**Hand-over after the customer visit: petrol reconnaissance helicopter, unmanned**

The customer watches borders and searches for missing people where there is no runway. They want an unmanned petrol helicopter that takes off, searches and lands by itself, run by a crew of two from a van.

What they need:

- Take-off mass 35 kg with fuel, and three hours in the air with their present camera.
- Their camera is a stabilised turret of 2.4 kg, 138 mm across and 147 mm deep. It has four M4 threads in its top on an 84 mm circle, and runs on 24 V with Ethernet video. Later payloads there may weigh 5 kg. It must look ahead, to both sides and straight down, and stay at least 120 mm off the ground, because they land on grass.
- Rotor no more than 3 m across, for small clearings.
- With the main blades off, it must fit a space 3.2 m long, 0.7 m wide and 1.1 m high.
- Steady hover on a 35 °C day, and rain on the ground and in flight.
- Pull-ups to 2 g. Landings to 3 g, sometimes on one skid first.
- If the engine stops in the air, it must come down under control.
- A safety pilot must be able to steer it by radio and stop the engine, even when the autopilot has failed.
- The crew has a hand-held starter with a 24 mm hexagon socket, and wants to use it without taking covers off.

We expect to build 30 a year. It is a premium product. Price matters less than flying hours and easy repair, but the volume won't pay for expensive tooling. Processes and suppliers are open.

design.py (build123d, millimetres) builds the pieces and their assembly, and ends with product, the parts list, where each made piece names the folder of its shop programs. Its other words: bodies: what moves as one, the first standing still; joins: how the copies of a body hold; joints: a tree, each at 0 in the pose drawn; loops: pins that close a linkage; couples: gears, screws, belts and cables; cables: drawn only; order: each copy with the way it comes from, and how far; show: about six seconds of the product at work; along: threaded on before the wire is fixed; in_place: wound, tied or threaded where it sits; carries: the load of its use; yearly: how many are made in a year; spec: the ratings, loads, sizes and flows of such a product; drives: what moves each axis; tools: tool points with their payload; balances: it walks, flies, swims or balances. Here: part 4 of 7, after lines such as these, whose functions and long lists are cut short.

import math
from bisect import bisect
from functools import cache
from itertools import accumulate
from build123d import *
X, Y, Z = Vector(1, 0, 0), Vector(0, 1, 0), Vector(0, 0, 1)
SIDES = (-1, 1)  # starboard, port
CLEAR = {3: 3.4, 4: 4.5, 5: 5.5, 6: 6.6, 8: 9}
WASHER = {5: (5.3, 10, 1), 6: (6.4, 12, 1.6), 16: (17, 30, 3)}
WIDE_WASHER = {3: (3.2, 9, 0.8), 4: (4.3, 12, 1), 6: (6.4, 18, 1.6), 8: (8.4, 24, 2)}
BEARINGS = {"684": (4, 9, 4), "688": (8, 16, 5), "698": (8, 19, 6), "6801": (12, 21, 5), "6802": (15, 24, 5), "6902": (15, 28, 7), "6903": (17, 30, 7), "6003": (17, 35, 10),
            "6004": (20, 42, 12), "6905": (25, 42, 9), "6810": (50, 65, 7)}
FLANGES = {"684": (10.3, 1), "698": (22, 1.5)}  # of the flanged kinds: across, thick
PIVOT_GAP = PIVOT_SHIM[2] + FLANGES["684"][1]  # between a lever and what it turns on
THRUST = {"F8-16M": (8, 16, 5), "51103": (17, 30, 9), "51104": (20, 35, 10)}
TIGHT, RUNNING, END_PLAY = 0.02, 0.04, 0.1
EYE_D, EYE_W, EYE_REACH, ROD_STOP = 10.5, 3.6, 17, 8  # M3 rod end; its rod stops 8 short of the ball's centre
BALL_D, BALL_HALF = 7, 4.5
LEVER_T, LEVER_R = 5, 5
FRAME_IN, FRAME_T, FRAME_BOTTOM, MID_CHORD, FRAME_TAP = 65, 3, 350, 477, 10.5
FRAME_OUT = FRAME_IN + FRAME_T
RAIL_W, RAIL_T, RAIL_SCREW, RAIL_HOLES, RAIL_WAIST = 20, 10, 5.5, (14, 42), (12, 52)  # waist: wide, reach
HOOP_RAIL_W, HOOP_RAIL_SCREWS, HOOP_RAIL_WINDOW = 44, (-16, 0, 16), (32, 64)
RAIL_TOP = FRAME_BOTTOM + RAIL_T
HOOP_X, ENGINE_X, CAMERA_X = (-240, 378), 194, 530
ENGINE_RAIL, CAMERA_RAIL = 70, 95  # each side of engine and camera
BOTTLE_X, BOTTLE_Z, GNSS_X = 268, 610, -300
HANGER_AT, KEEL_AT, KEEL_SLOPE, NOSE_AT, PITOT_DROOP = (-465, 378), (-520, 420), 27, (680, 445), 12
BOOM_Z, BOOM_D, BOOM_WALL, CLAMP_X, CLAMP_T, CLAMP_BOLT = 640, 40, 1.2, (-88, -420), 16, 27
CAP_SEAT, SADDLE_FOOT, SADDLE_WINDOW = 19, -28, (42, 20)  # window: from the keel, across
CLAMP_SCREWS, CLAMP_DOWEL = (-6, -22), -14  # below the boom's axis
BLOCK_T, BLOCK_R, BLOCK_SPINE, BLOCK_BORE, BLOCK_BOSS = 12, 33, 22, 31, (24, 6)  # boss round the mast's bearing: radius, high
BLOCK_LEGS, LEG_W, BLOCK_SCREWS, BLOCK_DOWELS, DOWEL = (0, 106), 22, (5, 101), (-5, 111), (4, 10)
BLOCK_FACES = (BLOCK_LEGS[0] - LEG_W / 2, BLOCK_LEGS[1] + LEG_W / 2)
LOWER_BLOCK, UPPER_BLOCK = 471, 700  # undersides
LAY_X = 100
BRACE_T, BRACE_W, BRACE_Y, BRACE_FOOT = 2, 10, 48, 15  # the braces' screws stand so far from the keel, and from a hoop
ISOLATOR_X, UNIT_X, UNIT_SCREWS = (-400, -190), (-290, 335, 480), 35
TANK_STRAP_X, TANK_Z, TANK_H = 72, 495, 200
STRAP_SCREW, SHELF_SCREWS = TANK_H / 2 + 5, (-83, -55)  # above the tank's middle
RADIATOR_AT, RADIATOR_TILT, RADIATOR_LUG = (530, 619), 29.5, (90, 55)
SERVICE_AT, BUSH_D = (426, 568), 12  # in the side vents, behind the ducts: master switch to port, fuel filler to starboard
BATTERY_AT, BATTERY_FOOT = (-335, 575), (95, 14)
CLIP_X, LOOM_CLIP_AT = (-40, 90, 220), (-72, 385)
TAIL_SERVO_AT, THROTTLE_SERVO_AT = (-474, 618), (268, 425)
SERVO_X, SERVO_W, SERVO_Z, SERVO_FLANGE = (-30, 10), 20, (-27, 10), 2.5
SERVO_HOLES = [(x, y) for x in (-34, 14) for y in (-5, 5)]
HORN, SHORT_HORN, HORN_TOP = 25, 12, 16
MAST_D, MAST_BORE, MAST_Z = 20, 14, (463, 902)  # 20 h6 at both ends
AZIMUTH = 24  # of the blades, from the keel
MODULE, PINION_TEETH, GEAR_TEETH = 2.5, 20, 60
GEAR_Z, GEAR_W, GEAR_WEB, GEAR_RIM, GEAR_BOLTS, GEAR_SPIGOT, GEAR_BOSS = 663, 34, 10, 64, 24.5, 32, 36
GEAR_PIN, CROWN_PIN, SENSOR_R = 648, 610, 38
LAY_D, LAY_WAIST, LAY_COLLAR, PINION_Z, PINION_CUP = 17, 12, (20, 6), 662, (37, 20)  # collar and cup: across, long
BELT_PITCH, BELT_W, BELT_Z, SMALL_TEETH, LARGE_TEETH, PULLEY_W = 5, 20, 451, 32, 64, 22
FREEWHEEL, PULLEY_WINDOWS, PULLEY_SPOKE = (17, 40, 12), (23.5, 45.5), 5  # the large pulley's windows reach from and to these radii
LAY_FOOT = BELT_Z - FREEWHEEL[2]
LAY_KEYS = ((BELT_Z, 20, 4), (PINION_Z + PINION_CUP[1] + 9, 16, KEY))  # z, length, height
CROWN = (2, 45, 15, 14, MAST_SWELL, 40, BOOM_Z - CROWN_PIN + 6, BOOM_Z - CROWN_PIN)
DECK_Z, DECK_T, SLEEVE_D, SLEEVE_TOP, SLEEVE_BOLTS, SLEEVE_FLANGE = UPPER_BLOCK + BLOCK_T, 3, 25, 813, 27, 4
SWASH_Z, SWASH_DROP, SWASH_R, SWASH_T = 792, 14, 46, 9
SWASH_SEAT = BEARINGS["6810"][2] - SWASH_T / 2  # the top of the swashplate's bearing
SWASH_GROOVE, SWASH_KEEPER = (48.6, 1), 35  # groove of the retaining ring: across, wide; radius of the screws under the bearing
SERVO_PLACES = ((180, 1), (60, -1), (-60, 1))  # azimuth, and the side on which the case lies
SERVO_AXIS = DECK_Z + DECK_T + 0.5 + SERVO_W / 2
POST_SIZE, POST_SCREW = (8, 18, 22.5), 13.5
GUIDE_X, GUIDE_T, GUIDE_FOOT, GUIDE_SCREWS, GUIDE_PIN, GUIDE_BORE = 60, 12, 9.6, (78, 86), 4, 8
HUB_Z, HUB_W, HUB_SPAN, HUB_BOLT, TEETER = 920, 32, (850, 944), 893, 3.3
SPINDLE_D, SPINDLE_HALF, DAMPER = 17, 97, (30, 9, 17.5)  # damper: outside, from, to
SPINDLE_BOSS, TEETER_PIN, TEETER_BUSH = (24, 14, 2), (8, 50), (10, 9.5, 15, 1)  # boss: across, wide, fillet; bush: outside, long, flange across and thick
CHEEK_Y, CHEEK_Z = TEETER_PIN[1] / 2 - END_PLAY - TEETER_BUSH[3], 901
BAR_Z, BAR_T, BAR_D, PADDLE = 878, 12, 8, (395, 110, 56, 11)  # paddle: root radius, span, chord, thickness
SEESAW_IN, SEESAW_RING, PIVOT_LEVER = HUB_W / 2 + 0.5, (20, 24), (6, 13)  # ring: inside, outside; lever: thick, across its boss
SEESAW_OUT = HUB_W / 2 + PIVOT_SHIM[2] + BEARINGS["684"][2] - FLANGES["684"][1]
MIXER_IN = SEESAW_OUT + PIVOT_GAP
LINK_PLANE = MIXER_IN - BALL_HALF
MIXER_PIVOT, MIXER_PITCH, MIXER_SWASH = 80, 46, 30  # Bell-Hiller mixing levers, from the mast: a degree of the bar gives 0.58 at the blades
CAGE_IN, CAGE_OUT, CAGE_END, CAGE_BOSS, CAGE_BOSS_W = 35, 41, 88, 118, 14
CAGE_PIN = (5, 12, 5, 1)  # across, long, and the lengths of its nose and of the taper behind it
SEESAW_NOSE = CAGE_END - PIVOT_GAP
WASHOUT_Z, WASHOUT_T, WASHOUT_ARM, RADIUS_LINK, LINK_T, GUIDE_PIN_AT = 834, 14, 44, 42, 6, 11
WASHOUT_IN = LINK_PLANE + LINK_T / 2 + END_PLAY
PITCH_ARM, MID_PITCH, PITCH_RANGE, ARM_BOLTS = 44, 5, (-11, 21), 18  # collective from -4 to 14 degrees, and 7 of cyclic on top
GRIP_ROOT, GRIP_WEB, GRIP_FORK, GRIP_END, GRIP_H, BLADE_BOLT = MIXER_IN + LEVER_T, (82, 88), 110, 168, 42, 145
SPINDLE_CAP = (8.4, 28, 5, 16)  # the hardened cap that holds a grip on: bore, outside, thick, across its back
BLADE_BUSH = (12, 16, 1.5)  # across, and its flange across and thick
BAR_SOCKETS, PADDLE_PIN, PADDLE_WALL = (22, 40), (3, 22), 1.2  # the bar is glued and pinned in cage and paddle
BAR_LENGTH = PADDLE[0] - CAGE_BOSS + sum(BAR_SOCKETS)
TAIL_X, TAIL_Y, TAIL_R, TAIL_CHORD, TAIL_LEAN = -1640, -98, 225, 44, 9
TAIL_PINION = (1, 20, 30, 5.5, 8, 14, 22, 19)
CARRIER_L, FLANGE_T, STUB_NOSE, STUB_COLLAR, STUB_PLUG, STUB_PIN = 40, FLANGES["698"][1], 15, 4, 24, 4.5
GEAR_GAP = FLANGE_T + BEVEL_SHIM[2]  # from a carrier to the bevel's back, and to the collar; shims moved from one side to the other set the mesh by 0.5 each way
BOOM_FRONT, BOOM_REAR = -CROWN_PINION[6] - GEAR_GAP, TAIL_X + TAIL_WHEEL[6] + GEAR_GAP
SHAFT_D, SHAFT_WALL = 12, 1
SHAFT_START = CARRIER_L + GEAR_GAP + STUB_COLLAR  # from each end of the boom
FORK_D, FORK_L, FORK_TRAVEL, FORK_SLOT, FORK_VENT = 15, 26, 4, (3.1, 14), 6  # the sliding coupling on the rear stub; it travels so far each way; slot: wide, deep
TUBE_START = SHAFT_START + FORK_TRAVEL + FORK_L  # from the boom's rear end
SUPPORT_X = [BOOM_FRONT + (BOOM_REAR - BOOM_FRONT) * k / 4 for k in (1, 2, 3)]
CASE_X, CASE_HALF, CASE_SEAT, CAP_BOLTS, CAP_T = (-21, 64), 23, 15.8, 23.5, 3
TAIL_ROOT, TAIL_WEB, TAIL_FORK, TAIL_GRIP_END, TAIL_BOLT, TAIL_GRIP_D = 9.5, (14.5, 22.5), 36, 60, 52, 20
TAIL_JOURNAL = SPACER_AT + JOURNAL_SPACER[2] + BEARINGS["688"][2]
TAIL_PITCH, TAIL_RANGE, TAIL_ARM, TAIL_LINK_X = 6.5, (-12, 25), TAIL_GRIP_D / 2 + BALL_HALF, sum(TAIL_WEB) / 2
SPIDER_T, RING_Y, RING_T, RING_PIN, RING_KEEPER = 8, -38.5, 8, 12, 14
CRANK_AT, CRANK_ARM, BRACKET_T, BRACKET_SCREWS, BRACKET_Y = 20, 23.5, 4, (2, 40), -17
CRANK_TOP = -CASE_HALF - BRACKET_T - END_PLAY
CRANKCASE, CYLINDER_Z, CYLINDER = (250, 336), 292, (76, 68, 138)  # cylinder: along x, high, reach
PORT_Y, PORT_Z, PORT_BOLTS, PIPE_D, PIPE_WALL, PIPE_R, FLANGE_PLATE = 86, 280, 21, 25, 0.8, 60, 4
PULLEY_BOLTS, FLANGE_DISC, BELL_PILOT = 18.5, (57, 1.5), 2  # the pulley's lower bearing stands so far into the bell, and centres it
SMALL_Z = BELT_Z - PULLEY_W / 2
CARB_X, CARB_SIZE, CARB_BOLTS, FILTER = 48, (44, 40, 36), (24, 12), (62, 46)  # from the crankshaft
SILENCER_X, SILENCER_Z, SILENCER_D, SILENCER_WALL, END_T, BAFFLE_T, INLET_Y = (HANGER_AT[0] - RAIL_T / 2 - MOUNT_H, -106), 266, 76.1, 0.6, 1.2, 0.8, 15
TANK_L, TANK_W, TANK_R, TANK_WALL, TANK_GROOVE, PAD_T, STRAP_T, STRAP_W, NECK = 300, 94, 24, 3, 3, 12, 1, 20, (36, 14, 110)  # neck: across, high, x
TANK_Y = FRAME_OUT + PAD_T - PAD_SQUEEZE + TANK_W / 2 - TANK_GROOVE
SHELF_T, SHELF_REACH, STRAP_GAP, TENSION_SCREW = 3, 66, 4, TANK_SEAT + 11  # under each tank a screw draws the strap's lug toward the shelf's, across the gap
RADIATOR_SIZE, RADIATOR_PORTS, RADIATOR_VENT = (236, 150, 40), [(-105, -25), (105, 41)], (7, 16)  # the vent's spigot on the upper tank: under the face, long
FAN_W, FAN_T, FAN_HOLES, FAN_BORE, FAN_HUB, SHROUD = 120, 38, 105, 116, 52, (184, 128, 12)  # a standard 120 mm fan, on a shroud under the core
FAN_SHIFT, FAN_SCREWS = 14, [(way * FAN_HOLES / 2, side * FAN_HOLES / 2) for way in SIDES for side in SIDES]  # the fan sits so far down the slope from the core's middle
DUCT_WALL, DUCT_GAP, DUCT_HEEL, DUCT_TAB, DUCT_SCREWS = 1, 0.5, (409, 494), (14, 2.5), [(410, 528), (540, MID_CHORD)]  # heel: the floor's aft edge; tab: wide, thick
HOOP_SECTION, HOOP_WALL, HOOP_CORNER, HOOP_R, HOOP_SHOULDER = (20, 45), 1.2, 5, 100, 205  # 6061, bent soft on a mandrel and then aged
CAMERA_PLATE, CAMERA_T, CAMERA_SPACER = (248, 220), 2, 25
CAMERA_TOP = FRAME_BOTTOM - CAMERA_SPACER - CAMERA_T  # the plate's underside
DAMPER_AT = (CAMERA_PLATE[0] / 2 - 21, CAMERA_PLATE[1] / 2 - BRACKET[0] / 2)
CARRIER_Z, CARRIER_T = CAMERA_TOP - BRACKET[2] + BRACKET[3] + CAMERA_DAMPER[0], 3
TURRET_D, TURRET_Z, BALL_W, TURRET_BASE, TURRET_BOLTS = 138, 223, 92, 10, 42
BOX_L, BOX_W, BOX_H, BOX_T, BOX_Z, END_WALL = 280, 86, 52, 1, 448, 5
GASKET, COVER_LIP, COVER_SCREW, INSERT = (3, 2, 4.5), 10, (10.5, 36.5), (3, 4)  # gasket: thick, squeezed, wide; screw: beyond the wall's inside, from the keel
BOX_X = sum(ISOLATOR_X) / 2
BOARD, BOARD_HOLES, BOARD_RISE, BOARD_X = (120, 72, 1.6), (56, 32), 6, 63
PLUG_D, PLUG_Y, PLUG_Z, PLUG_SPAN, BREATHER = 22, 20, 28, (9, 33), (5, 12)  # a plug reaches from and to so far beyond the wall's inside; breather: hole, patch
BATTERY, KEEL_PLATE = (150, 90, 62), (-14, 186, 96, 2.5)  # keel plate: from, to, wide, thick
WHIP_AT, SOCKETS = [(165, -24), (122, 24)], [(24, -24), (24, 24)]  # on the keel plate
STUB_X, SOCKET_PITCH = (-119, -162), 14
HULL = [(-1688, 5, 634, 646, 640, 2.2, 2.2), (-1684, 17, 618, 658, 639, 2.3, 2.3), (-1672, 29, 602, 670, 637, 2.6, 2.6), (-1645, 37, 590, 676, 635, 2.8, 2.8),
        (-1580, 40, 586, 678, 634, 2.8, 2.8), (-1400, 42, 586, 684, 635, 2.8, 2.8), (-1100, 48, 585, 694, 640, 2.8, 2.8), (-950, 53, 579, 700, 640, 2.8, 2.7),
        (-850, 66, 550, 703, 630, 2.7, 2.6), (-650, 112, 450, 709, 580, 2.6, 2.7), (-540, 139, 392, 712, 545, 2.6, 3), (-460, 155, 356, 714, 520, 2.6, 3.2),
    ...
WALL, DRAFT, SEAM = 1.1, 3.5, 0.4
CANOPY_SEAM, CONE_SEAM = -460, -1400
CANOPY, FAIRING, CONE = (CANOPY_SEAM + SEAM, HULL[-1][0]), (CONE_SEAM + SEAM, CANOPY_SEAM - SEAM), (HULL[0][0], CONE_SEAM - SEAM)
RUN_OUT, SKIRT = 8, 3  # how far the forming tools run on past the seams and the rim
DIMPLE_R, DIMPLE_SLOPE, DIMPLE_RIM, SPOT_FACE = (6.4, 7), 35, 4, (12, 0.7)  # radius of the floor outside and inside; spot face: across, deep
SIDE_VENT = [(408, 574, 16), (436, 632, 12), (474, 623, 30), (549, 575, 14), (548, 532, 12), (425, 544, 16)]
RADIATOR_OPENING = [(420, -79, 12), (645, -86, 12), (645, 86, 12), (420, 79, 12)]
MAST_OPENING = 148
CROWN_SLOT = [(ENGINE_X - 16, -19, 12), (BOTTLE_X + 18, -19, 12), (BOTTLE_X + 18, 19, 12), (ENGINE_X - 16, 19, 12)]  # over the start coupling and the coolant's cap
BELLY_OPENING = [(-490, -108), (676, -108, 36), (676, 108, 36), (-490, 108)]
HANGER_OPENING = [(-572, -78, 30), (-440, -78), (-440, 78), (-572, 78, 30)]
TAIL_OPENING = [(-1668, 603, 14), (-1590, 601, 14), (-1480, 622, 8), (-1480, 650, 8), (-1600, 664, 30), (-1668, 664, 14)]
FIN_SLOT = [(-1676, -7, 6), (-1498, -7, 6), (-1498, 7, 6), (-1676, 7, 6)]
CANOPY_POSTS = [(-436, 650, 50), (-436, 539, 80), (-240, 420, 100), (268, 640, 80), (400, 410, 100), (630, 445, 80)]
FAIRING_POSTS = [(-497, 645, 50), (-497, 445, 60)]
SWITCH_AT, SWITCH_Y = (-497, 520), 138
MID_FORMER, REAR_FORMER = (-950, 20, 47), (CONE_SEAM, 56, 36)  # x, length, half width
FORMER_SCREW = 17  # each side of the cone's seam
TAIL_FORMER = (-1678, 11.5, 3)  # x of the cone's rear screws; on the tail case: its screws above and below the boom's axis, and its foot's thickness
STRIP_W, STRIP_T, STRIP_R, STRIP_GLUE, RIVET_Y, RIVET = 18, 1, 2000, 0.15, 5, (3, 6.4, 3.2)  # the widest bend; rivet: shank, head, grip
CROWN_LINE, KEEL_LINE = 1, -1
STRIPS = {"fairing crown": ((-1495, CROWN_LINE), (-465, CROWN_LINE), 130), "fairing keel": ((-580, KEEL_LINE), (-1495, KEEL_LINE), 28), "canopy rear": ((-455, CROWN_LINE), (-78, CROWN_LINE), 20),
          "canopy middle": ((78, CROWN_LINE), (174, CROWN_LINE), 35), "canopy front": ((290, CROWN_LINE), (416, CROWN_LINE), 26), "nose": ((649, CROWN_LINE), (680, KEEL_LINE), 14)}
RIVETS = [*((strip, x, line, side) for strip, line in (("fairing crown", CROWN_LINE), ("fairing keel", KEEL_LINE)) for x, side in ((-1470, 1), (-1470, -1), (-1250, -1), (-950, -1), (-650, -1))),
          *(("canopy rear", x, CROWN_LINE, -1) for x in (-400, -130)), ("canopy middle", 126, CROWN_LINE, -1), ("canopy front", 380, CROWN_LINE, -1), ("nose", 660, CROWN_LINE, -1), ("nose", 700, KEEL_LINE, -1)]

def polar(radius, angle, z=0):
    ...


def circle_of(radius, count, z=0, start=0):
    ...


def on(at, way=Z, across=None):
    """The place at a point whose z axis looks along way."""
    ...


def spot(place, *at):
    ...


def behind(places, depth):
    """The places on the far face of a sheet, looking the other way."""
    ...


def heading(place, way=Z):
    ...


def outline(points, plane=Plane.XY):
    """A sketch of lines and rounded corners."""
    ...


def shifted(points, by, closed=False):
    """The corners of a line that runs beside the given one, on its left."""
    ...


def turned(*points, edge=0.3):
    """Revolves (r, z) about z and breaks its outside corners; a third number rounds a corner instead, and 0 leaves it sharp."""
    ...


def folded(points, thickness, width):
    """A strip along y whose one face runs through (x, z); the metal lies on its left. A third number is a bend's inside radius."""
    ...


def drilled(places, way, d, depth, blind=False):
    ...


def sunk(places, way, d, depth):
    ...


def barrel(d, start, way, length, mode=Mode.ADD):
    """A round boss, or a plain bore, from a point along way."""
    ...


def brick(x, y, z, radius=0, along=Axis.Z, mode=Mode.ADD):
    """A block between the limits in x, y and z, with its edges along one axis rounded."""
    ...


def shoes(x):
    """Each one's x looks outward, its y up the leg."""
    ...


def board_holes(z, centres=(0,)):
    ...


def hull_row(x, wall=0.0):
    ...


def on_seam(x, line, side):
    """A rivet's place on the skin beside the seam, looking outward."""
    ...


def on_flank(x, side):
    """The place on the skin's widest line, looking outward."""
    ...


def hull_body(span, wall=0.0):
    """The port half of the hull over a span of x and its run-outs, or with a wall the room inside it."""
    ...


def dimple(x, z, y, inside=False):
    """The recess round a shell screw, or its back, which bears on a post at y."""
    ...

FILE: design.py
def dimples(span, side):
    """x, z and the y of the floor's back, for each screw of a shell."""
    posts = [(x, z, FRAME_OUT + length) for x, z, length in CANOPY_POSTS + FAIRING_POSTS]
    formers = [(MID_FORMER[0], BOOM_Z, MID_FORMER[2]), *((CONE_SEAM + way * FORMER_SCREW, BOOM_Z, REAR_FORMER[2]) for way in SIDES)]
    switch = [(*SWITCH_AT, SWITCH_Y)] * (side < 0)
    return [at for at in posts + formers + switch if span[0] < at[0] < span[1]]


def sided(shape, side):
    return shape if side > 0 else shape.mirror(Plane.XZ)


def seams(span):
    return [(way, x) for way, x in zip(SIDES, span) if HULL[0][0] < x < HULL[-1][0]]


@cache
def dimpled(span, side, inside):
    """A half of the hull with its recesses and their rounded rims: out to the skin, or the room inside it."""
    body = hull_body(span, WALL * inside).cut(*(dimple(*at, inside) for at in dimples(span, side))).solid()
    rims = [edge for wire in body.faces().sort_by(SortBy.AREA)[-1].inner_wires() for edge in wire.edges()]
    return sided(body.fillet(DIMPLE_RIM - WALL * inside, rims), side)


def shell_room(span, side):
    return dimpled(span, side, True)


def shell(span, side):
    add(dimpled(span, side, False))
    for way, seam in seams(span):
        brick((seam, seam + 2 * RUN_OUT * way), (-250, 250), (300, 800), mode=Mode.SUBTRACT)
    add(shell_room(span, side), mode=Mode.SUBTRACT)
    for x, z, y in dimples(span, side):
        sunk([(x, side * (y + WALL + SPOT_FACE[1] + 0.1), z)], Y * -side, SPOT_FACE[0], SPOT_FACE[1] + 0.1)
        drilled([(x, side * (y + WALL + 0.2), z)], Y * -side, 6.4 if (x, z) == SWITCH_AT else CLEAR[4], WALL + 0.4)
    for rivet in RIVET_PLACES:
        if span[0] < rivet.position.X < span[1] and rivet.position.Y * side > 0:
            drilled([spot(rivet, 0, 0, 1)], -heading(rivet), RIVET[0] + 1.2, 3)  # it clears the barb


def canopy(side):
    with BuildPart() as part:
        shell(CANOPY, side)
        extrude(outline(SIDE_VENT, Plane.XZ), 250, both=True, mode=Mode.SUBTRACT)
        extrude(outline(RADIATOR_OPENING, Plane.XY.offset(500)), 300, mode=Mode.SUBTRACT)
        extrude(outline(BELLY_OPENING, Plane.XY.offset(300)), 130, mode=Mode.SUBTRACT)
        barrel(MAST_OPENING, (0, 0, 700), Z, 100, Mode.SUBTRACT)
        extrude(outline(CROWN_SLOT, Plane.XY.offset(700)), 100, mode=Mode.SUBTRACT)
        if side < 0:
            drilled([spot(PITOT, 0, 0, 100)], -heading(PITOT), 10, 30)
    return part.part


def fairing(side):
    with BuildPart() as part:
        shell(FAIRING, side)
        extrude(outline(HANGER_OPENING, Plane.XY.offset(300)), 140, mode=Mode.SUBTRACT)
        whip = WHIPS[side > 0]
        drilled([spot(whip, 0, 0, 30)], -heading(whip), 16, 28)
    return part.part


def tail_cone(side):
    with BuildPart() as part:
        shell(CONE, side)
        extrude(outline(FIN_SLOT, Plane.XY.offset(560)), 140, mode=Mode.SUBTRACT)
        drilled([spot(CONE_SCREWS[side > 0], 0, 0, 1)], -heading(CONE_SCREWS[side > 0]), CLEAR[4], 3.5)
        if side < 0:
            extrude(outline(TAIL_OPENING, Plane.XZ), 60, mode=Mode.SUBTRACT)
    return part.part


@cache
def make_starboard_canopy():
    return canopy(-1)


@cache
def make_port_canopy():
    return canopy(1)


@cache
def make_starboard_fairing():
    return fairing(-1)


@cache
def make_port_fairing():
    return fairing(1)


@cache
def make_starboard_cone():
    return tail_cone(-1)


@cache
def make_port_cone():
    return tail_cone(1)


@cache
def make_tail_former():
    """Screwed to the back of the tail case, whose centre is the origin; its two arms reach the cone."""
    _, screws, foot = TAIL_FORMER
    at, back = TAIL.inverse() * CONE_SCREWS[1], CASE_X[0]
    with BuildPart() as arm:
        barrel(10, spot(at, 0, 0, 2), -heading(at), 19)
        add(TAIL.inverse() * hull_body(CONE, WALL), mode=Mode.INTERSECT)
        barrel(2.9, at.position, -heading(at), 14, Mode.SUBTRACT)
    with BuildPart() as part:
        brick((back - foot, back), (-17, 17), (-screws - 4.5, screws + 4.5), 4, Axis.X)
        brick((back - 9, back), (-12, 12), (at.position.Z - 4, at.position.Z + 4))
        add([sided(arm.part, side) for side in SIDES])
        for side in SIDES:
            barrel(CLEAR[3], (back, 0, side * screws), -X, foot, Mode.SUBTRACT)
    return part.part


@cache
def seam_lines(span):
    """The inside of a shell along the strips' edge: the x and z of its crown and its keel, from aft forward."""
    inside = hull_body(span, WALL).faces().sort_by(SortBy.AREA)[-1]
    edges = inside.intersect(Plane.XZ.offset(-STRIP_W / 2)).edges()
    points = sorted({(round(at.X, 3), round(at.Z, 3)) for edge in edges for count in [round(edge.length)] for at in edge.positions([k / count for k in range(count + 1)])})
    return {line: [(x, z) for x, z in points if span[0] < x < span[1] and (z - hull_row(x)[4]) * line > 0] for line in (CROWN_LINE, KEEL_LINE)}


def strip_fold(name):
    """A strip's inner face as x and z, with each bend's radius: its edges follow the inside of the shell."""
    (start, first), (end, last), step = STRIPS[name]
    lines = {line: [at for span in ((CONE, FAIRING) if start < CANOPY_SEAM else (CANOPY,)) for at in seam_lines(span)[line]] for line in (first, last)}
    if first == last:
        run = [at for at in lines[first] if min(start, end) <= at[0] <= max(start, end)][::first]
    else:
        run = [at for at in lines[first] if at[0] >= start] + [at for at in lines[last][::-1] if at[0] >= end]
    skin = shifted(run, -STRIP_T - STRIP_GLUE)
    along = [0, *accumulate(map(math.dist, skin, skin[1:]))]
    count = math.ceil(along[-1] / step)
    points = [Vector(skin[min(bisect(along, along[-1] * k / count), len(skin) - 1) * (k > 0)]) for k in range(count + 1)]
    corners = [points[0], *(b + (b * 2 - a - c) / 8 for a, b, c in zip(points, points[1:], points[2:])), points[-1]]  # a bend cuts its corner, so the corner stands out by as much
    corners = [corners[0], *(b for a, b, c in zip(corners, corners[1:], corners[2:]) if abs((b - a).get_angle(c - b)) > 0.1), corners[-1]]
    bends = [(b, math.radians((b - a).get_angle(c - b)), min((b - a).length, (c - b).length)) for a, b, c in zip(corners, corners[1:], corners[2:])]
    return [tuple(corners[0])[:2], *((b.X, b.Y, min(math.floor((room / 2 - 1) / math.tan(angle / 2)) - STRIP_T, STRIP_R)) for b, angle, room in bends), tuple(corners[-1])[:2]]

def seam_strip(name):
    with BuildPart() as part:
        folded(strip_fold(name), STRIP_T, STRIP_W)
        for (strip, *_), rivet in zip(RIVETS, RIVET_PLACES):
            if strip == name:
                drilled([rivet.position], -heading(rivet), RIVET[0] + 0.1, RIVET[2] + 0.5)
    return part.part


@cache
def make_fairing_crown_strip():
    return seam_strip("fairing crown")


@cache
def make_fairing_keel_strip():
    return seam_strip("fairing keel")


@cache
def make_rear_crown_strip():
    return seam_strip("canopy rear")


@cache
def make_middle_crown_strip():
    return seam_strip("canopy middle")


@cache
def make_front_crown_strip():
    return seam_strip("canopy front")


@cache
def make_nose_strip():
    return seam_strip("nose")


@cache
def push_rivet():
    """Its split shank springs out behind the strip; the skin lies at z = 0, and the head leaves room for the skin's tolerance."""
    (shank_d, head, grip), rise = RIVET, 0.4
    r, barb = shank_d / 2, rise - grip
    with BuildPart() as part:
        turned((0, barb - 3), (r - 0.3, barb - 3), (r + 0.45, barb - 0.5), (r + 0.45, barb), (r, barb), (r, rise), (head / 2, rise), (head / 2 - 0.4, rise + 0.7), (r, rise + 1.2), (0, rise + 1.2), edge=0)
        brick((-0.5, 0.5), (-head, head), (barb - 3, 0), mode=Mode.SUBTRACT)
    return part.part


# Cross rails: over engine and camera; for bottle, satellite antenna, silencer, keel plate and pitot tube
LOW_RAIL_X = [*(ENGINE_X + way * ENGINE_RAIL for way in SIDES), *(CAMERA_X + way * CAMERA_RAIL for way in SIDES)]
HANGER_RAIL, KEEL_RAIL, NOSE_RAIL = (Pos(x, 0, z) * Rot(0, turn, 0) for (x, z), turn in ((HANGER_AT, -90), (KEEL_AT, 180 + KEEL_SLOPE), (NOSE_AT, 90 + PITOT_DROOP)))
BOTTLE_RAIL, GNSS_RAIL = Pos(BOTTLE_X, 0, BOTTLE_Z), Pos(GNSS_X, 0, BOOM_Z + 29)
RAILS = [*(Pos(x, 0, FRAME_BOTTOM + RAIL_T / 2) for x in LOW_RAIL_X), BOTTLE_RAIL, GNSS_RAIL, HANGER_RAIL, KEEL_RAIL, NOSE_RAIL]
HOOP_RAILS = [Pos(x, 0, FRAME_BOTTOM + RAIL_T / 2) * Rot(0, 0, turn) for x, turn in zip(HOOP_X, (0, 180))]
MAST_BRACE, FLOOR_BRACE = on((BLOCK_FACES[1], 0, LOWER_BLOCK + BLOCK_T / 2), X, Z), Pos(ENGINE_X + ENGINE_RAIL, 0, RAIL_TOP)
# The screws of the braces: on the hoops' rails, behind the lower block, and before both blocks
BRACE_SCREWS = [*(rail * Pos(BRACE_FOOT, side * BRACE_Y, RAIL_T / 2 + BRACE_T) for rail in HOOP_RAILS for side in SIDES),
                *(on((BLOCK_FACES[way > 0] + way * BRACE_T, side * BRACE_Y, z + BLOCK_T / 2), X * way) for way, z in ((-1, LOWER_BLOCK), (1, LOWER_BLOCK), (1, UPPER_BLOCK)) for side in SIDES)]
RADIATOR = Pos(RADIATOR_AT[0], 0, RADIATOR_AT[1]) * Rot(0, RADIATOR_TILT, 0)
FAN = RADIATOR * on((FAN_SHIFT, 0, -RADIATOR_SIZE[2] - SHROUD[2]), -Z, X)
PITOT = NOSE_RAIL * Pos(0, -RAIL_HOLES[0], RAIL_T / 2)
WHIPS = [KEEL_RAIL * Pos(*at, RAIL_T / 2 + KEEL_PLATE[3]) for at in WHIP_AT]
CLAMPS = [on((x, 0, BOOM_Z), X, Y) for x in CLAMP_X]

# Holes of the side frames, as x and z
FRAME_SCREWS = ([(x, z + BLOCK_T / 2) for z in (LOWER_BLOCK, UPPER_BLOCK) for x in BLOCK_SCREWS] + [(x, BOOM_Z + z) for x in CLAMP_X for z in CLAMP_SCREWS]
                + [(x + along, FRAME_BOTTOM + RAIL_T / 2) for x in HOOP_X for along in HOOP_RAIL_SCREWS] + [tuple(spot(rail, way * RAIL_SCREW, 0, 0))[::2] for rail in RAILS for way in SIDES])
FRAME_DOWELS = [(x, z + BLOCK_T / 2) for z in (LOWER_BLOCK, UPPER_BLOCK) for x in BLOCK_DOWELS] + [(x, BOOM_Z + CLAMP_DOWEL) for x in CLAMP_X]
FRAME_SLOTS = [(x, z) for x, z in FRAME_DOWELS if x == BLOCK_DOWELS[1]]
RADIATOR_SCREWS = [tuple(spot(RADIATOR, way * RADIATOR_LUG[0], 0, -RADIATOR_LUG[1]))[::2] for way in SIDES]
STRAP_SCREWS, SHELF_HOLES = ([(way * TANK_STRAP_X, TANK_Z + z) for way in SIDES for z in heights] for heights in ([STRAP_SCREW], SHELF_SCREWS))
UNIT_HOLES = [(x + way * UNIT_SCREWS, MID_CHORD) for x in UNIT_X for way in SIDES]
RANGER_HOLES, STUB_HOLES = ([(x, FRAME_BOTTOM + 9) for x in xs] for xs in ((-432, -412), (sum(STUB_X) / 2 - 22, sum(STUB_X) / 2 + 22)))
BATTERY_HOLES = [(BATTERY_AT[0] + way * BATTERY_FOOT[0], BATTERY_AT[1] + up * BATTERY_FOOT[1]) for way in SIDES for up in SIDES]
CLIP_HOLES = [(x, FRAME_BOTTOM + 9) for x in CLIP_X]
SHARED_HOLES = [post[:2] for post in CANOPY_POSTS + FAIRING_POSTS] + STRAP_SCREWS + SHELF_HOLES + DUCT_SCREWS + CLIP_HOLES


def outside(holes_at, sides=SIDES, proud=0):
    """Places on the frames' outer faces, looking outward, with y pointing down."""
    return [on((x, side * (FRAME_OUT + proud), z), Y * side, X * side) for side in sides for x, z in holes_at]


# Clinch nuts of the starboard and the port frame; those of the loom's clip and of the pump sit outside
FRAME_NUTS = [behind(outside(SHARED_HOLES + UNIT_HOLES + RANGER_HOLES, (-1,)), FRAME_T) + outside([LOOM_CLIP_AT], (-1,)),
              behind(outside(SHARED_HOLES + UNIT_HOLES[:-2] + STUB_HOLES + BATTERY_HOLES, (1,)), FRAME_T) + outside(UNIT_HOLES[-2:], (1,))]

ROTOR = Rot(0, 0, AZIMUTH)  # x along the first blade, y along the stabiliser bar
LAY, GEAR = Pos(LAY_X, 0, 0) * Rot(0, 0, 180 / PINION_TEETH), ROTOR * Pos(0, 0, GEAR_Z)
COLLAR_Z = LOWER_BLOCK + BLOCK_T + BLOCK_BOSS[1]
MAST_BEARINGS = [Pos(0, 0, COLLAR_Z - BEARINGS["6004"][2]), on((0, 0, UPPER_BLOCK - BLOCK_BOSS[1] + BEARINGS["6905"][2]), -Z)]
LAY_BEARINGS = [Pos(LAY_X, 0, LOWER_BLOCK + BLOCK_T - BEARINGS["6003"][2]), on((LAY_X, 0, UPPER_BLOCK + BEARINGS["6003"][2]), -Z)]
MAST_THRUST = on((0, 0, MAST_Z[0] + THRUST["51104"][2]), -Z)
FREEWHEELS = [LAY * Pos(0, 0, z) for z in (LAY_FOOT, BELT_Z)]

# Swashplate servos: each horn points at the mast
SERVOS = [on(polar(SWASH_R + HORN, azimuth, SERVO_AXIS) + polar(side * (HORN_TOP + BALL_HALF), azimuth + 90), polar(-side, azimuth + 90), polar(1, azimuth)) for azimuth, side in SERVO_PLACES]
SERVO_POSTS = [on(spot(servo, x, 0, 0) - Z * (SERVO_AXIS - DECK_Z - DECK_T), Z, Z.cross(heading(servo))) for servo in SERVOS for x, _ in SERVO_HOLES[::2]]
POST_FEET = [tuple(spot(post, 0, POST_SCREW, 0))[:2] for post in SERVO_POSTS]
POSTS_ON_BLOCK, POSTS_ON_NUTS = ([(x, y) for x, y in POST_FEET if (abs(y) < 20) == inboard] for inboard in (True, False))
KEEPERS = [Rot(0, 0, 90 * k) * on((SWASH_KEEPER, LINK_PLANE - 2 * BALL_HALF, -SWASH_T / 2), -Z) for k in range(4)]
SWASH, SLEEVE_FOOT = Pos(0, 0, SWASH_Z), Pos(0, 0, DECK_Z + DECK_T)
GUIDE_BALL = SWASH * on((GUIDE_X + GUIDE_T / 2, 0, -SWASH_DROP), X)
SWASH_BEARING = SWASH * Pos(0, 0, -SWASH_T / 2)
HALVES = [ROTOR * Rot(0, 0, turn) for turn in (0, 180)]
SPINDLE_ENDS = [ROTOR * Pos(0, 0, HUB_Z) * Rot(0, TEETER, 0) * Rot(0, 0, turn) for turn in (0, 180)]
PITCH_LINK = math.hypot(HUB_Z - BAR_Z, PITCH_ARM - MIXER_PITCH)


def pitch_ball(end, pitch):
    return spot(end * Rot(MID_PITCH - pitch, 0, 0), LINK_PLANE, -PITCH_ARM, 0)


def blade_pitch(end, half):
    """The pitch at which the link reaches the grip from a level mixing lever."""
    low, high = PITCH_RANGE
    while high - low > 1e-7:
        pitch = (low + high) / 2
        low, high = (low, pitch) if (pitch_ball(end, pitch) - spot(half, LINK_PLANE, -MIXER_PITCH, BAR_Z)).length > PITCH_LINK else (pitch, high)
    return low


PITCHES = [blade_pitch(end, half) for end, half in zip(SPINDLE_ENDS, HALVES)]
BLADES = [end * Rot(-pitch, 0, 0) for end, pitch in zip(SPINDLE_ENDS, PITCHES)]
GRIPS = [blade * on((0, 0, 0), X, Z) for blade in BLADES]
GRIP_BEARINGS = [grip * Pos(0, 0, z) for grip in GRIPS for z in (GRIP_ROOT, GRIP_WEB[0] - BEARINGS["6903"][2])]
GRIP_THRUSTS = [grip * Pos(0, 0, GRIP_WEB[1]) for grip in GRIPS]
RADIUS_LINKS = [half * on((WASHOUT_ARM, LINK_PLANE, WASHOUT_Z), -Y, -Z) for half in HALVES]
WASHOUT_ARMS = [half * on((0, WASHOUT_IN, WASHOUT_Z), Y, X) for half in HALVES]
MIXERS = [half * on((MIXER_IN, -MIXER_PIVOT, BAR_Z), X, Y) for half in HALVES]
BARS = [half * on((0, CAGE_BOSS - BAR_SOCKETS[0], BAR_Z), Y, X) for half in HALVES]
# Flanged bearings, each from its flange's face: a pair in each washout arm and mixing lever, one in each side of the seesaw and one in each of its noses
FLANGE_OUT = FLANGES["684"][1]
PIVOT_BEARINGS = [*(arm * place for arm in WASHOUT_ARMS + MIXERS for place in (Pos(0, 0, -FLANGE_OUT), on((0, 0, PIVOT_LEVER[0] + FLANGE_OUT), -Z))),
                  *(half * on((SEESAW_OUT + FLANGE_OUT, 0, BAR_Z), -X) for half in HALVES), *(half * on((0, SEESAW_NOSE + FLANGE_OUT, BAR_Z), -Y) for half in HALVES)]
PIVOT_SHIMS = [*(arm * Pos(0, 0, -PIVOT_GAP) for arm in WASHOUT_ARMS + MIXERS), *(half * on((HUB_W / 2, 0, BAR_Z), X) for half in HALVES), *(half * on((0, CAGE_END, BAR_Z), -Y) for half in HALVES)]
TEETER_ENDS = [half * on((0, TEETER_PIN[1] / 2, HUB_Z), Y) for half in HALVES]

# Links: each end is the body that carries the ball, the ball's centre, and the way its screw comes from
LINKS = {}
for k, (servo, (azimuth, _)) in enumerate(zip(SERVOS, SERVO_PLACES), 1):
    LINKS[f"servo link {k}"] = [(f"servo horn {k}", polar(SWASH_R, azimuth, SERVO_AXIS), heading(servo)), ("lower ring", polar(SWASH_R, azimuth, SWASH_Z - SWASH_DROP), heading(servo))]
for k, (half, end, pitch) in enumerate(zip(HALVES, SPINDLE_ENDS, PITCHES), 1):
    span, across = heading(half, X), heading(half, Y)
    LINKS[f"swash link {k}"] = [(f"mixer {k}", spot(half, LINK_PLANE, -MIXER_SWASH, BAR_Z), -span), ("upper ring", spot(half, LINK_PLANE, -WASHOUT_ARM, SWASH_Z), span)]
    LINKS[f"pitch link {k}"] = [(f"mixer {k}", spot(half, LINK_PLANE, -MIXER_PITCH, BAR_Z), -span), (f"grip {k}", pitch_ball(end, pitch), -heading(end, X))]
    LINKS[f"cage link {k}"] = [(f"washout arm {k}", spot(half, -WASHOUT_ARM, WASHOUT_IN - BALL_HALF, WASHOUT_Z), -across),
                               ("cage", spot(half, -CAGE_OUT - BALL_HALF, WASHOUT_IN - BALL_HALF, BAR_Z), -span)]
    LINKS[f"radius link {k}"] = [(None, RADIUS_LINKS[k - 1].position, across), ("upper ring", spot(half, WASHOUT_ARM, LINK_PLANE, SWASH_Z), across)]

# Tail: the rotor's x runs along the first blade, its z points outboard
TAIL = Pos(TAIL_X, 0, BOOM_Z)
TAIL_HUB = on((TAIL_X, TAIL_Y, BOOM_Z), -Y, (math.sin(math.radians(TAIL_LEAN)), 0, math.cos(math.radians(TAIL_LEAN))))
TAIL_AXIS = TAIL_HUB * Pos(0, 0, TAIL_Y)
TAIL_HALVES = [TAIL_HUB * Rot(0, 0, turn) for turn in (0, 180)]
TAIL_BLADES = [half * Rot(-TAIL_PITCH, 0, 0) for half in TAIL_HALVES]
TAIL_GRIPS = [blade * on((0, 0, 0), X, Z) for blade in TAIL_BLADES]
TAIL_GRIP_BEARINGS = [grip * Pos(0, 0, z) for grip in TAIL_GRIPS for z in (TAIL_ROOT, TAIL_JOURNAL - BEARINGS["688"][2])]
TAIL_THRUSTS = [grip * Pos(0, 0, TAIL_WEB[1]) for grip in TAIL_GRIPS]
TAIL_LINKS = [half * on((TAIL_LINK_X, TAIL_ARM, -RADIUS_LINK), X, Z) for half in TAIL_HALVES]
BOOM_ENDS = [on((BOOM_FRONT, 0, BOOM_Z), -X, -Y), on((BOOM_REAR, 0, BOOM_Z), X, Y)]  # z looks into the tube, y up
CARRIER_BEARINGS = [end * place for end in BOOM_ENDS for place in (Pos(0, 0, -FLANGE_T), on((0, 0, CARRIER_L + FLANGE_T), -Z))]
SUPPORTS = [on((x, 0, BOOM_Z), X) for x in SUPPORT_X]
TAIL_BEARINGS = [TAIL * on((0, -CASE_SEAT, 0), -Y), TAIL * on((0, TAIL_PINION[6], 0), Y)]
SLIDER_RING = TAIL * on((0, RING_Y, 0), -Y, X)
SLIDER_BEARING = SLIDER_RING * Pos(0, 0, -RING_T / 2)
RING_KEEPERS = [SLIDER_BEARING * on(at, -Z) for at in circle_of(RING_KEEPER, 2)]
CASE_CAP = TAIL * on((0, CASE_HALF, 0), Y, X)
FIN_ROOTS = [TAIL * on((0, 0, side * CASE_HALF), Z * side, X) for side in (1, -1)]
TAIL_SERVO, THROTTLE_SERVO = (on((x, -FRAME_OUT - SERVO_FLANGE, z), Y, way) for (x, z), way in ((TAIL_SERVO_AT, Z), (THROTTLE_SERVO_AT, -X)))
TAIL_HORN = TAIL_SERVO * Rot(0, 0, 180)
LINKS["tail rod"] = [("tail horn", spot(TAIL_HORN, SHORT_HORN, 0, HORN_TOP + BALL_HALF), Y), ("bellcrank", spot(TAIL, CRANK_AT, RING_Y + CRANK_ARM, CRANK_TOP - LEVER_T - BALL_HALF), -Z)]
for k, half in enumerate(TAIL_HALVES, 1):
    LINKS[f"tail link {k}"] = [(None, TAIL_LINKS[k - 1].position, heading(half, Y)), (f"tail grip {k}", spot(half, TAIL_LINK_X, TAIL_ARM, 0), heading(half, Y))]
ROD_WAY = (LINKS["tail rod"][1][1] - LINKS["tail rod"][0][1]).normalized()
PUSHROD = on(LINKS["tail rod"][0][1] + ROD_WAY * EYE_REACH, ROD_WAY)

ENGINE = Pos(ENGINE_X, 0, 0)
ENGINE_MOUNTS = [Pos(ENGINE_X + way * ENGINE_RAIL, side * RAIL_HOLES[1], RAIL_TOP) for way in SIDES for side in SIDES]
BELL = ENGINE * Pos(0, 0, SMALL_Z)
BELL_BEARINGS = [BELL * Pos(0, 0, z) for z in (-BELL_PILOT, PULLEY_W - BEARINGS["6902"][2])]
CARBURETTOR = ENGINE * Pos(CARB_X, 0, CYLINDER_Z)
THROTTLE_HORN = THROTTLE_SERVO * Rot(0, 0, 180)
THROTTLE_BALL = spot(THROTTLE_HORN, HORN, 0, HORN_TOP + BALL_HALF)
LINKS["throttle link"] = [("throttle horn", THROTTLE_BALL, Y), ("throttle", Vector(THROTTLE_BALL.X, THROTTLE_BALL.Y, CYLINDER_Z), -Y)]
THROTTLE_LEVER = on((THROTTLE_SERVO_AT[0], THROTTLE_BALL.Y + BALL_HALF, CYLINDER_Z), -Y, X)
PORTS = [on((ENGINE_X - CYLINDER[0] / 2, side * PORT_Y, PORT_Z), -X, Y) for side in SIDES]
HEADER_OFFSET = Vector(0, INLET_Y - PORT_Y, SILENCER_Z - PORT_Z)
HEADERS = [on(port.position, (-X).cross(Vector(0, side * HEADER_OFFSET.Y, HEADER_OFFSET.Z)), -X) for port, side in zip(PORTS, SIDES)]
SILENCER = on((SILENCER_X[0], 0, SILENCER_Z), X, Y)
HANGER_MOUNT = HANGER_RAIL * Pos(0, -RAIL_HOLES[0], RAIL_T / 2)
TANKS = [Pos(0, side * TANK_Y, TANK_Z) for side in SIDES]
STRAPS = [on((way * TANK_STRAP_X, side * FRAME_OUT, TANK_Z), Y * side, Z) for side in SIDES for way in SIDES]
STRAP_LUGS = [strap * Pos(-TENSION_SCREW, 0, SHELF_REACH + STRAP_GAP + STRAP_T) for strap in STRAPS]
FILLER = on((SERVICE_AT[0], -FRAME_IN, SERVICE_AT[1]), -Y, -X)
PUMP, BOTTLE = on((UNIT_X[2], FRAME_IN, MID_CHORD), -Y, -X), BOTTLE_RAIL * Pos(0, 0, RAIL_T / 2)

SHOES = [shoe for x in HOOP_X for shoe in shoes(x)]
SKIDS = shoes(sum(HOOP_X) / 2)
HOOP_BOLTS = [on((x, side * RAIL_HOLES[1], FRAME_BOTTOM - HOOP_SECTION[0]), -Z) for x in HOOP_X for side in SIDES]

CAMERA, TURRET = Pos(CAMERA_X, 0, CAMERA_TOP), Pos(CAMERA_X, 0, TURRET_Z)
CORNERS = [(way, side) for way in SIDES for side in SIDES]
CAMERA_BRACKETS = [CAMERA * on((way * CAMERA_PLATE[0] / 2, side * DAMPER_AT[1], 0), Z, X * -way) for way, side in CORNERS]
CAMERA_DAMPERS = [on((CAMERA_X + way * DAMPER_AT[0], side * DAMPER_AT[1], CARRIER_Z), -Z, Y) for way, side in CORNERS]
CAMERA_POSTS = [on((CAMERA_X + way * CAMERA_RAIL, side * RAIL_HOLES[1], FRAME_BOTTOM), -Z) for way, side in CORNERS]

BOX = Pos(BOX_X, 0, BOX_Z)
COVER = BOX * Pos(0, 0, BOX_H + GASKET[1])
COVER_HOLES = [(way * (BOX_L / 2 + COVER_SCREW[0]), side * COVER_SCREW[1]) for way in SIDES for side in SIDES]
TRAY_HOLES = [at[:2] for at in board_holes(0, (-BOARD_X, BOARD_X))]
BOARDS = [BOX * Pos(way * BOARD_X, 0, BOX_T + BOARD_RISE) for way in (1, -1)]
BOARD_POSTS = [BOX * Pos(at) for at in board_holes(BOX_T, (-BOARD_X, BOARD_X))]
ISOLATORS = [on((x, side * BOX_W / 2, MID_CHORD), Y * side, X) for side in SIDES for x in ISOLATOR_X]
BOX_SOCKETS = [BOX * on((way * BOX_L / 2, side * PLUG_Y, PLUG_Z), X * way) for way in SIDES for side in SIDES]
UNITS = outside([(x, MID_CHORD) for x in UNIT_X[:2]]) + outside([(UNIT_X[2], MID_CHORD)], (-1,))  # radio, ignition, receiver, regulator, air data
RANGEFINDER = on((sum(x for x, _ in RANGER_HOLES) / 2, -FRAME_OUT, RANGER_HOLES[0][1]), -Y, -X)
STUB_BRACKET = on((sum(STUB_X) / 2, FRAME_OUT, STUB_HOLES[0][1]), Y, -Z)
STUBS = [on((24, way * (STUB_X[0] - STUB_X[1]) / 2, 22), X) for way in SIDES]
BATTERY_PLACE, MASTER = outside([BATTERY_AT], (1,))[0], on((SERVICE_AT[0], FRAME_IN, SERVICE_AT[1]), Y, -Z)
CLIPS = [outside(CLIP_HOLES, (-1,)), outside(CLIP_HOLES, (1,)) + [on((LOOM_CLIP_AT[0], -FRAME_IN, LOOM_CLIP_AT[1]), Y, -Z)]]
SWITCH = on((SWITCH_AT[0], -SWITCH_Y, SWITCH_AT[1]), -Y, X)

def eye_places(link, ends):
    """For each ball of a link: the link, the body that carries the ball, the eye's place and the ball's."""
    for (carrier, at, way), (_, far, _) in (ends, ends[::-1]):
        along = (far - at).normalized()
        if carrier:
            yield link, carrier, on(at, way - along * way.dot(along), along), on(at, way)


def rod_length(link):
    return math.floor((LINKS[link][1][1] - LINKS[link][0][1]).length - 2 * ROD_STOP + 1e-6)


def rods(name, count):
    return [on(b + (a - b).normalized() * ROD_STOP, b - a) for (_, a, _), (_, b, _) in (LINKS[f"{name} {k + 1}"] for k in range(count))]


ENDS = [end for link, ends in LINKS.items() for end in eye_places(link, ends)]


def shell_screws(posts):
    return [on((x, side * (FRAME_OUT + length + WALL), z), Y * side) for side in SIDES for x, z, length in posts]


def posts_of(length):
    return outside([(x, z) for x, z, long in CANOPY_POSTS + FAIRING_POSTS if long == length])


FORMER_SCREWS = [on((x, side * (half + WALL), BOOM_Z), Y * side) for side in SIDES
                 for x, half in (MID_FORMER[::2], *((CONE_SEAM + way * FORMER_SCREW, REAR_FORMER[2]) for way in SIDES))]
CONE_SCREWS = [on_flank(TAIL_FORMER[0], side) for side in SIDES]
RIVET_PLACES = [on_seam(*at) for _, *at in RIVETS]

# Where each copy stands
AT = {
    # Chassis
    "Side frame": [on((0, y, 0), -Y, X) for y in (-FRAME_IN, FRAME_OUT)],
    "Starboard nut": FRAME_NUTS[0],
    "Port nut": FRAME_NUTS[1],
    "Lower block": [Pos(0, 0, LOWER_BLOCK)],
    "Upper block": [on((0, 0, UPPER_BLOCK + BLOCK_T), -Z, X)],
    "Cross rail": RAILS,
    "Hoop rail": HOOP_RAILS,
    "Boom saddle": CLAMPS,
    "Frame dowel": behind(outside(FRAME_DOWELS), 0),
    "Frame screw": outside(FRAME_SCREWS),
    "Mast brace": [MAST_BRACE],
    "Sloping brace": [Pos()],
    "Floor brace": [FLOOR_BRACE],
    "Brace screw": BRACE_SCREWS,
    "Floor screw": [FLOOR_BRACE * Pos(0, side * RAIL_HOLES[0], BRACE_T) for side in SIDES],
    # Reduction and mast
    "Mast bearing outer": MAST_BEARINGS[:1],
    "Mast bearing inner": MAST_BEARINGS[:1],
    "Upper mast bearing outer": MAST_BEARINGS[1:],
    "Upper mast bearing inner": MAST_BEARINGS[1:],
    "Mast thrust outer": [MAST_THRUST],
    "Mast thrust inner": [MAST_THRUST],
    "Mast": [ROTOR],
    "Mast washer": [on((0, 0, MAST_Z[0]), -Z)],
    "Mast bolt": [on((0, 0, MAST_Z[0] - WASHER[16][2]), -Z)],
    "Mast collar": [ROTOR * Pos(0, 0, COLLAR_Z)],
    "Collar screw": [ROTOR * on((0, side * (MAST_D / 2 + 6), COLLAR_Z + 7), Y * side) for side in SIDES],
    "Gear hub": [GEAR],
    "Main gear": [GEAR],
    "Gear sleeve": [GEAR * Pos(at) for at in circle_of(GEAR_BOLTS, 6, 0, 30)],
    "Gear washer": [GEAR * Pos(at) for at in circle_of(GEAR_BOLTS, 6, GEAR_WEB, 30)],
    "Gear screw": [GEAR * Pos(at) for at in circle_of(GEAR_BOLTS, 6, GEAR_WEB + WASHER[5][2], 30)],
    "Speed target": [GEAR * Pos(at) for at in circle_of(SENSOR_R, 2, GEAR_WEB, 90)],
    "Gear pin": [ROTOR * on((0, -GEAR_BOSS / 2, GEAR_PIN), Y)],
    "Crown wheel": [ROTOR * on((0, 0, BOOM_Z), -Z, X)],
    "Crown pin": [ROTOR * on((0, -CROWN[5] / 2, CROWN_PIN), Y)],
    "Layshaft bearing outer": LAY_BEARINGS,
    "Layshaft bearing inner": LAY_BEARINGS,
    "Layshaft": [LAY],
    "Freewheel key": [LAY * on((LAY_D / 2 - 3, 0, LAY_KEYS[0][0]), X, Z)],
    "Pinion key": [LAY * on((LAY_D / 2 - 3, 0, LAY_KEYS[1][0]), X, Z)],
    "Pinion": [LAY * Pos(0, 0, PINION_Z)],
    "Layshaft spacer": [LAY * Pos(0, 0, BELT_Z + FREEWHEEL[2])],
    "Freewheel inner": FREEWHEELS,
    "Freewheel outer": FREEWHEELS,
    "Large pulley": [LAY * Pos(0, 0, BELT_Z - PULLEY_W / 2)],
    "Layshaft washer": [on((LAY_X, 0, LAY_FOOT), -Z)],
    "Layshaft screw": [on((LAY_X, 0, LAY_FOOT - WIDE_WASHER[8][2]), -Z)],
    # Servos and swashplate
    "Servo deck": [Pos(0, 0, DECK_Z)],
    "Deck nut": [on((*at, DECK_Z), -Z) for at in POSTS_ON_NUTS],
    "Swash sleeve": [SLEEVE_FOOT],
    "Sleeve screw": [SLEEVE_FOOT * Pos(at) for at in circle_of(SLEEVE_BOLTS, 4, SLEEVE_FLANGE, 45)],
    "Swash guide": [SLEEVE_FOOT * Pos(GUIDE_X, 0, 0)],
    "Guide screw": [SLEEVE_FOOT * Pos(x, 0, GUIDE_FOOT) for x in GUIDE_SCREWS],
    "Swash servo": SERVOS,
    "Swash horn": [servo * Rot(0, 0, 180) for servo in SERVOS],
    "Servo post": SERVO_POSTS,
    "Servo screw": [servo * Pos(x, y, SERVO_FLANGE) for servo in SERVOS for x, y in SERVO_HOLES],
    "Post screw": [post * Pos(0, POST_SCREW, POST_SIZE[2]) for post in SERVO_POSTS],
    "Swash ball": [SWASH],
    "Swash socket": [SWASH],
    "Lower ring": [SWASH],
    "Guide pin": [SWASH * on((GUIDE_X + GUIDE_T - 40, 0, -SWASH_DROP), X)],
    "Guide ball": [GUIDE_BALL],
    "Swash bearing inner": [SWASH_BEARING],
    "Swash bearing outer": [SWASH_BEARING],
    "Upper ring": [ROTOR * SWASH],
    "Swash clip": [SWASH * Pos(0, 0, SWASH_SEAT)],
    "Keeper washer": [ROTOR * SWASH * keeper for keeper in KEEPERS],
    "Keeper screw": [ROTOR * SWASH * keeper * Pos(0, 0, WIDE_WASHER[3][2]) for keeper in KEEPERS],
    # Washout and stabiliser
    "Washout slider": [ROTOR * Pos(0, 0, WASHOUT_Z)],
    "Mast bush": [ROTOR * on((0, 0, WASHOUT_Z + WASHOUT_T / 2), -Z)],
    "Pin bush": [ROTOR * on((GUIDE_PIN_AT, GUIDE_PIN_AT, WASHOUT_Z + WASHOUT_T / 2), -Z)],
    "Washout arm": WASHOUT_ARMS,
    "Washout pivot": [arm * Pos(0, 0, PIVOT_LEVER[0] + FLANGE_OUT) for arm in WASHOUT_ARMS],
    "Pivot bearing outer": PIVOT_BEARINGS,
    "Pivot bearing inner": PIVOT_BEARINGS,
    "Pivot shim": PIVOT_SHIMS,
    "Radius link": RADIUS_LINKS,
    "Link bush": [link * Pos(0, 0, -LINK_T / 2) for link in RADIUS_LINKS + TAIL_LINKS],
    "Radius pivot": [link * Pos(0, 0, -LINK_T / 2 - END_PLAY) for link in RADIUS_LINKS],
    "Radius stud": [link * on((RADIUS_LINK - ROD_STOP, 0, 0), X) for link in RADIUS_LINKS],
    "Seesaw": [ROTOR * Pos(0, 0, BAR_Z)],
    "Seesaw pivot": [half * on((SEESAW_OUT + FLANGE_OUT, 0, BAR_Z), X) for half in HALVES],
    "Mixing lever": MIXERS,
    "Mixer pivot": [mixer * Pos(0, 0, PIVOT_LEVER[0] + FLANGE_OUT) for mixer in MIXERS],
    "Bar cage": [ROTOR * Pos(0, 0, BAR_Z)],
    "Cage pin": [half * on((0, CAGE_END - CAGE_PIN[2], BAR_Z), Y) for half in HALVES],
    "Stabiliser bar": BARS,
    "Bar pin": [bar * on((-CAGE_BOSS_W / 2, 0, BAR_SOCKETS[0] / 2), X) for bar in BARS],
    "Paddle": [half * on((0, PADDLE[0], BAR_Z), Y, X) for half in HALVES],
    "Paddle pin": [bar * on((PADDLE_PIN[1] / 2, 0, BAR_LENGTH - BAR_SOCKETS[1] / 2), -X) for bar in BARS],
    # Rotor head
    "Rotor hub": [ROTOR * Pos(0, 0, HUB_Z)],
    "Hub bolt": [ROTOR * on((0, HUB_W / 2, HUB_BOLT), Y)],
    "Hub nut": [ROTOR * on((0, -HUB_W / 2, HUB_BOLT), -Y)],
    "Washout pin": [ROTOR * on((GUIDE_PIN_AT, GUIDE_PIN_AT, HUB_SPAN[0] + 8), -Z)],
    "Teeter pin": TEETER_ENDS[:1],
    "Teeter bush": [half * on((0, CHEEK_Y, HUB_Z), Y) for half in HALVES],
    "Teeter washer": TEETER_ENDS[1:],
    "Teeter nut": [TEETER_ENDS[1] * Pos(0, 0, WASHER[6][2])],

    "Damper": [half * on((DAMPER[1], 0, HUB_Z), X) for half in HALVES],
    "Head button": [ROTOR * Pos(0, 0, HUB_SPAN[1])],
    "Button screw": [Pos(0, 0, HUB_SPAN[1] + 5)],
    "Spindle": [SPINDLE_ENDS[0] * on((0, 0, 0), X, Z)],
    "Spindle spacer": [end * on((DAMPER[2], 0, 0), X) for end in SPINDLE_ENDS],
    "Grip bearing inner": GRIP_BEARINGS,
    "Grip bearing outer": GRIP_BEARINGS,
    "Grip thrust outer": GRIP_THRUSTS,
    "Grip thrust inner": GRIP_THRUSTS,
    "Spindle washer": [grip * Pos(0, 0, SPINDLE_HALF) for grip in GRIPS],
    "Spindle screw": [grip * Pos(0, 0, SPINDLE_HALF + SPINDLE_CAP[2]) for grip in GRIPS],
    "Blade grip": GRIPS,
    "Grip spacer": [grip * Pos(0, 0, GRIP_ROOT + BEARINGS["6903"][2]) for grip in GRIPS],
    "Pitch arm": [grip * Pos(0, 0, MIXER_IN) for grip in GRIPS],
    "Arm screw": [grip * on(at, -Z) for grip in GRIPS for at in circle_of(ARM_BOLTS, 4, MIXER_IN, 45)],
    "Main blade": BLADES,
    "Blade bush": [blade * on((BLADE_BOLT, 0, side * GRIP_H / 2), Z * side) for blade in BLADES for side in SIDES],
    "Blade bolt": [blade * Pos(BLADE_BOLT, 0, GRIP_H / 2 + BLADE_BUSH[2]) for blade in BLADES],
    "Blade nut": [blade * on((BLADE_BOLT, 0, -GRIP_H / 2 - BLADE_BUSH[2]), -Z) for blade in BLADES],
    # Links
    "Rod end": [eye for _, _, eye, _ in ENDS],
    "Rod end ball": [ball for _, _, _, ball in ENDS],
    "Ball screw": [ball * Pos(0, 0, BALL_HALF) for _, _, _, ball in ENDS],
    "Servo rod": rods("servo link", 3),
    "Swash rod": rods("swash link", 2),
    "Pitch rod": rods("pitch link", 2),
    "Cage rod": rods("cage link", 2),
    # Boom and tail drive
    "Boom tube": [BOOM_ENDS[1]],
    "Boom cap": CLAMPS,
    "Clamp screw": [clamp * on((side * CLAMP_BOLT, CAP_SEAT, 0), Y) for clamp in CLAMPS for side in SIDES],
    "Boom screw": [on((CLAMP_X[0], 0, BOOM_Z + SADDLE_FOOT), -Z)],
    "Bearing carrier": BOOM_ENDS,
    "Carrier bearing outer": CARRIER_BEARINGS,
    "Carrier bearing inner": CARRIER_BEARINGS,
    "Stub shaft": [end * Pos(0, 0, -GEAR_GAP) for end in BOOM_ENDS],
    "Drive tube": [BOOM_ENDS[1] * Pos(0, 0, TUBE_START)],
    "Drive coupling": [BOOM_ENDS[1] * Pos(0, 0, SHAFT_START + FORK_TRAVEL)],
    "Coupling pin": [BOOM_ENDS[1] * on((0, -8, SHAFT_START + STUB_PLUG / 2), Y)],
    "Tube pin": [end * on((0, -SHAFT_D / 2, start + STUB_PLUG / 2), Y) for end, start in zip(BOOM_ENDS, (SHAFT_START, TUBE_START))],
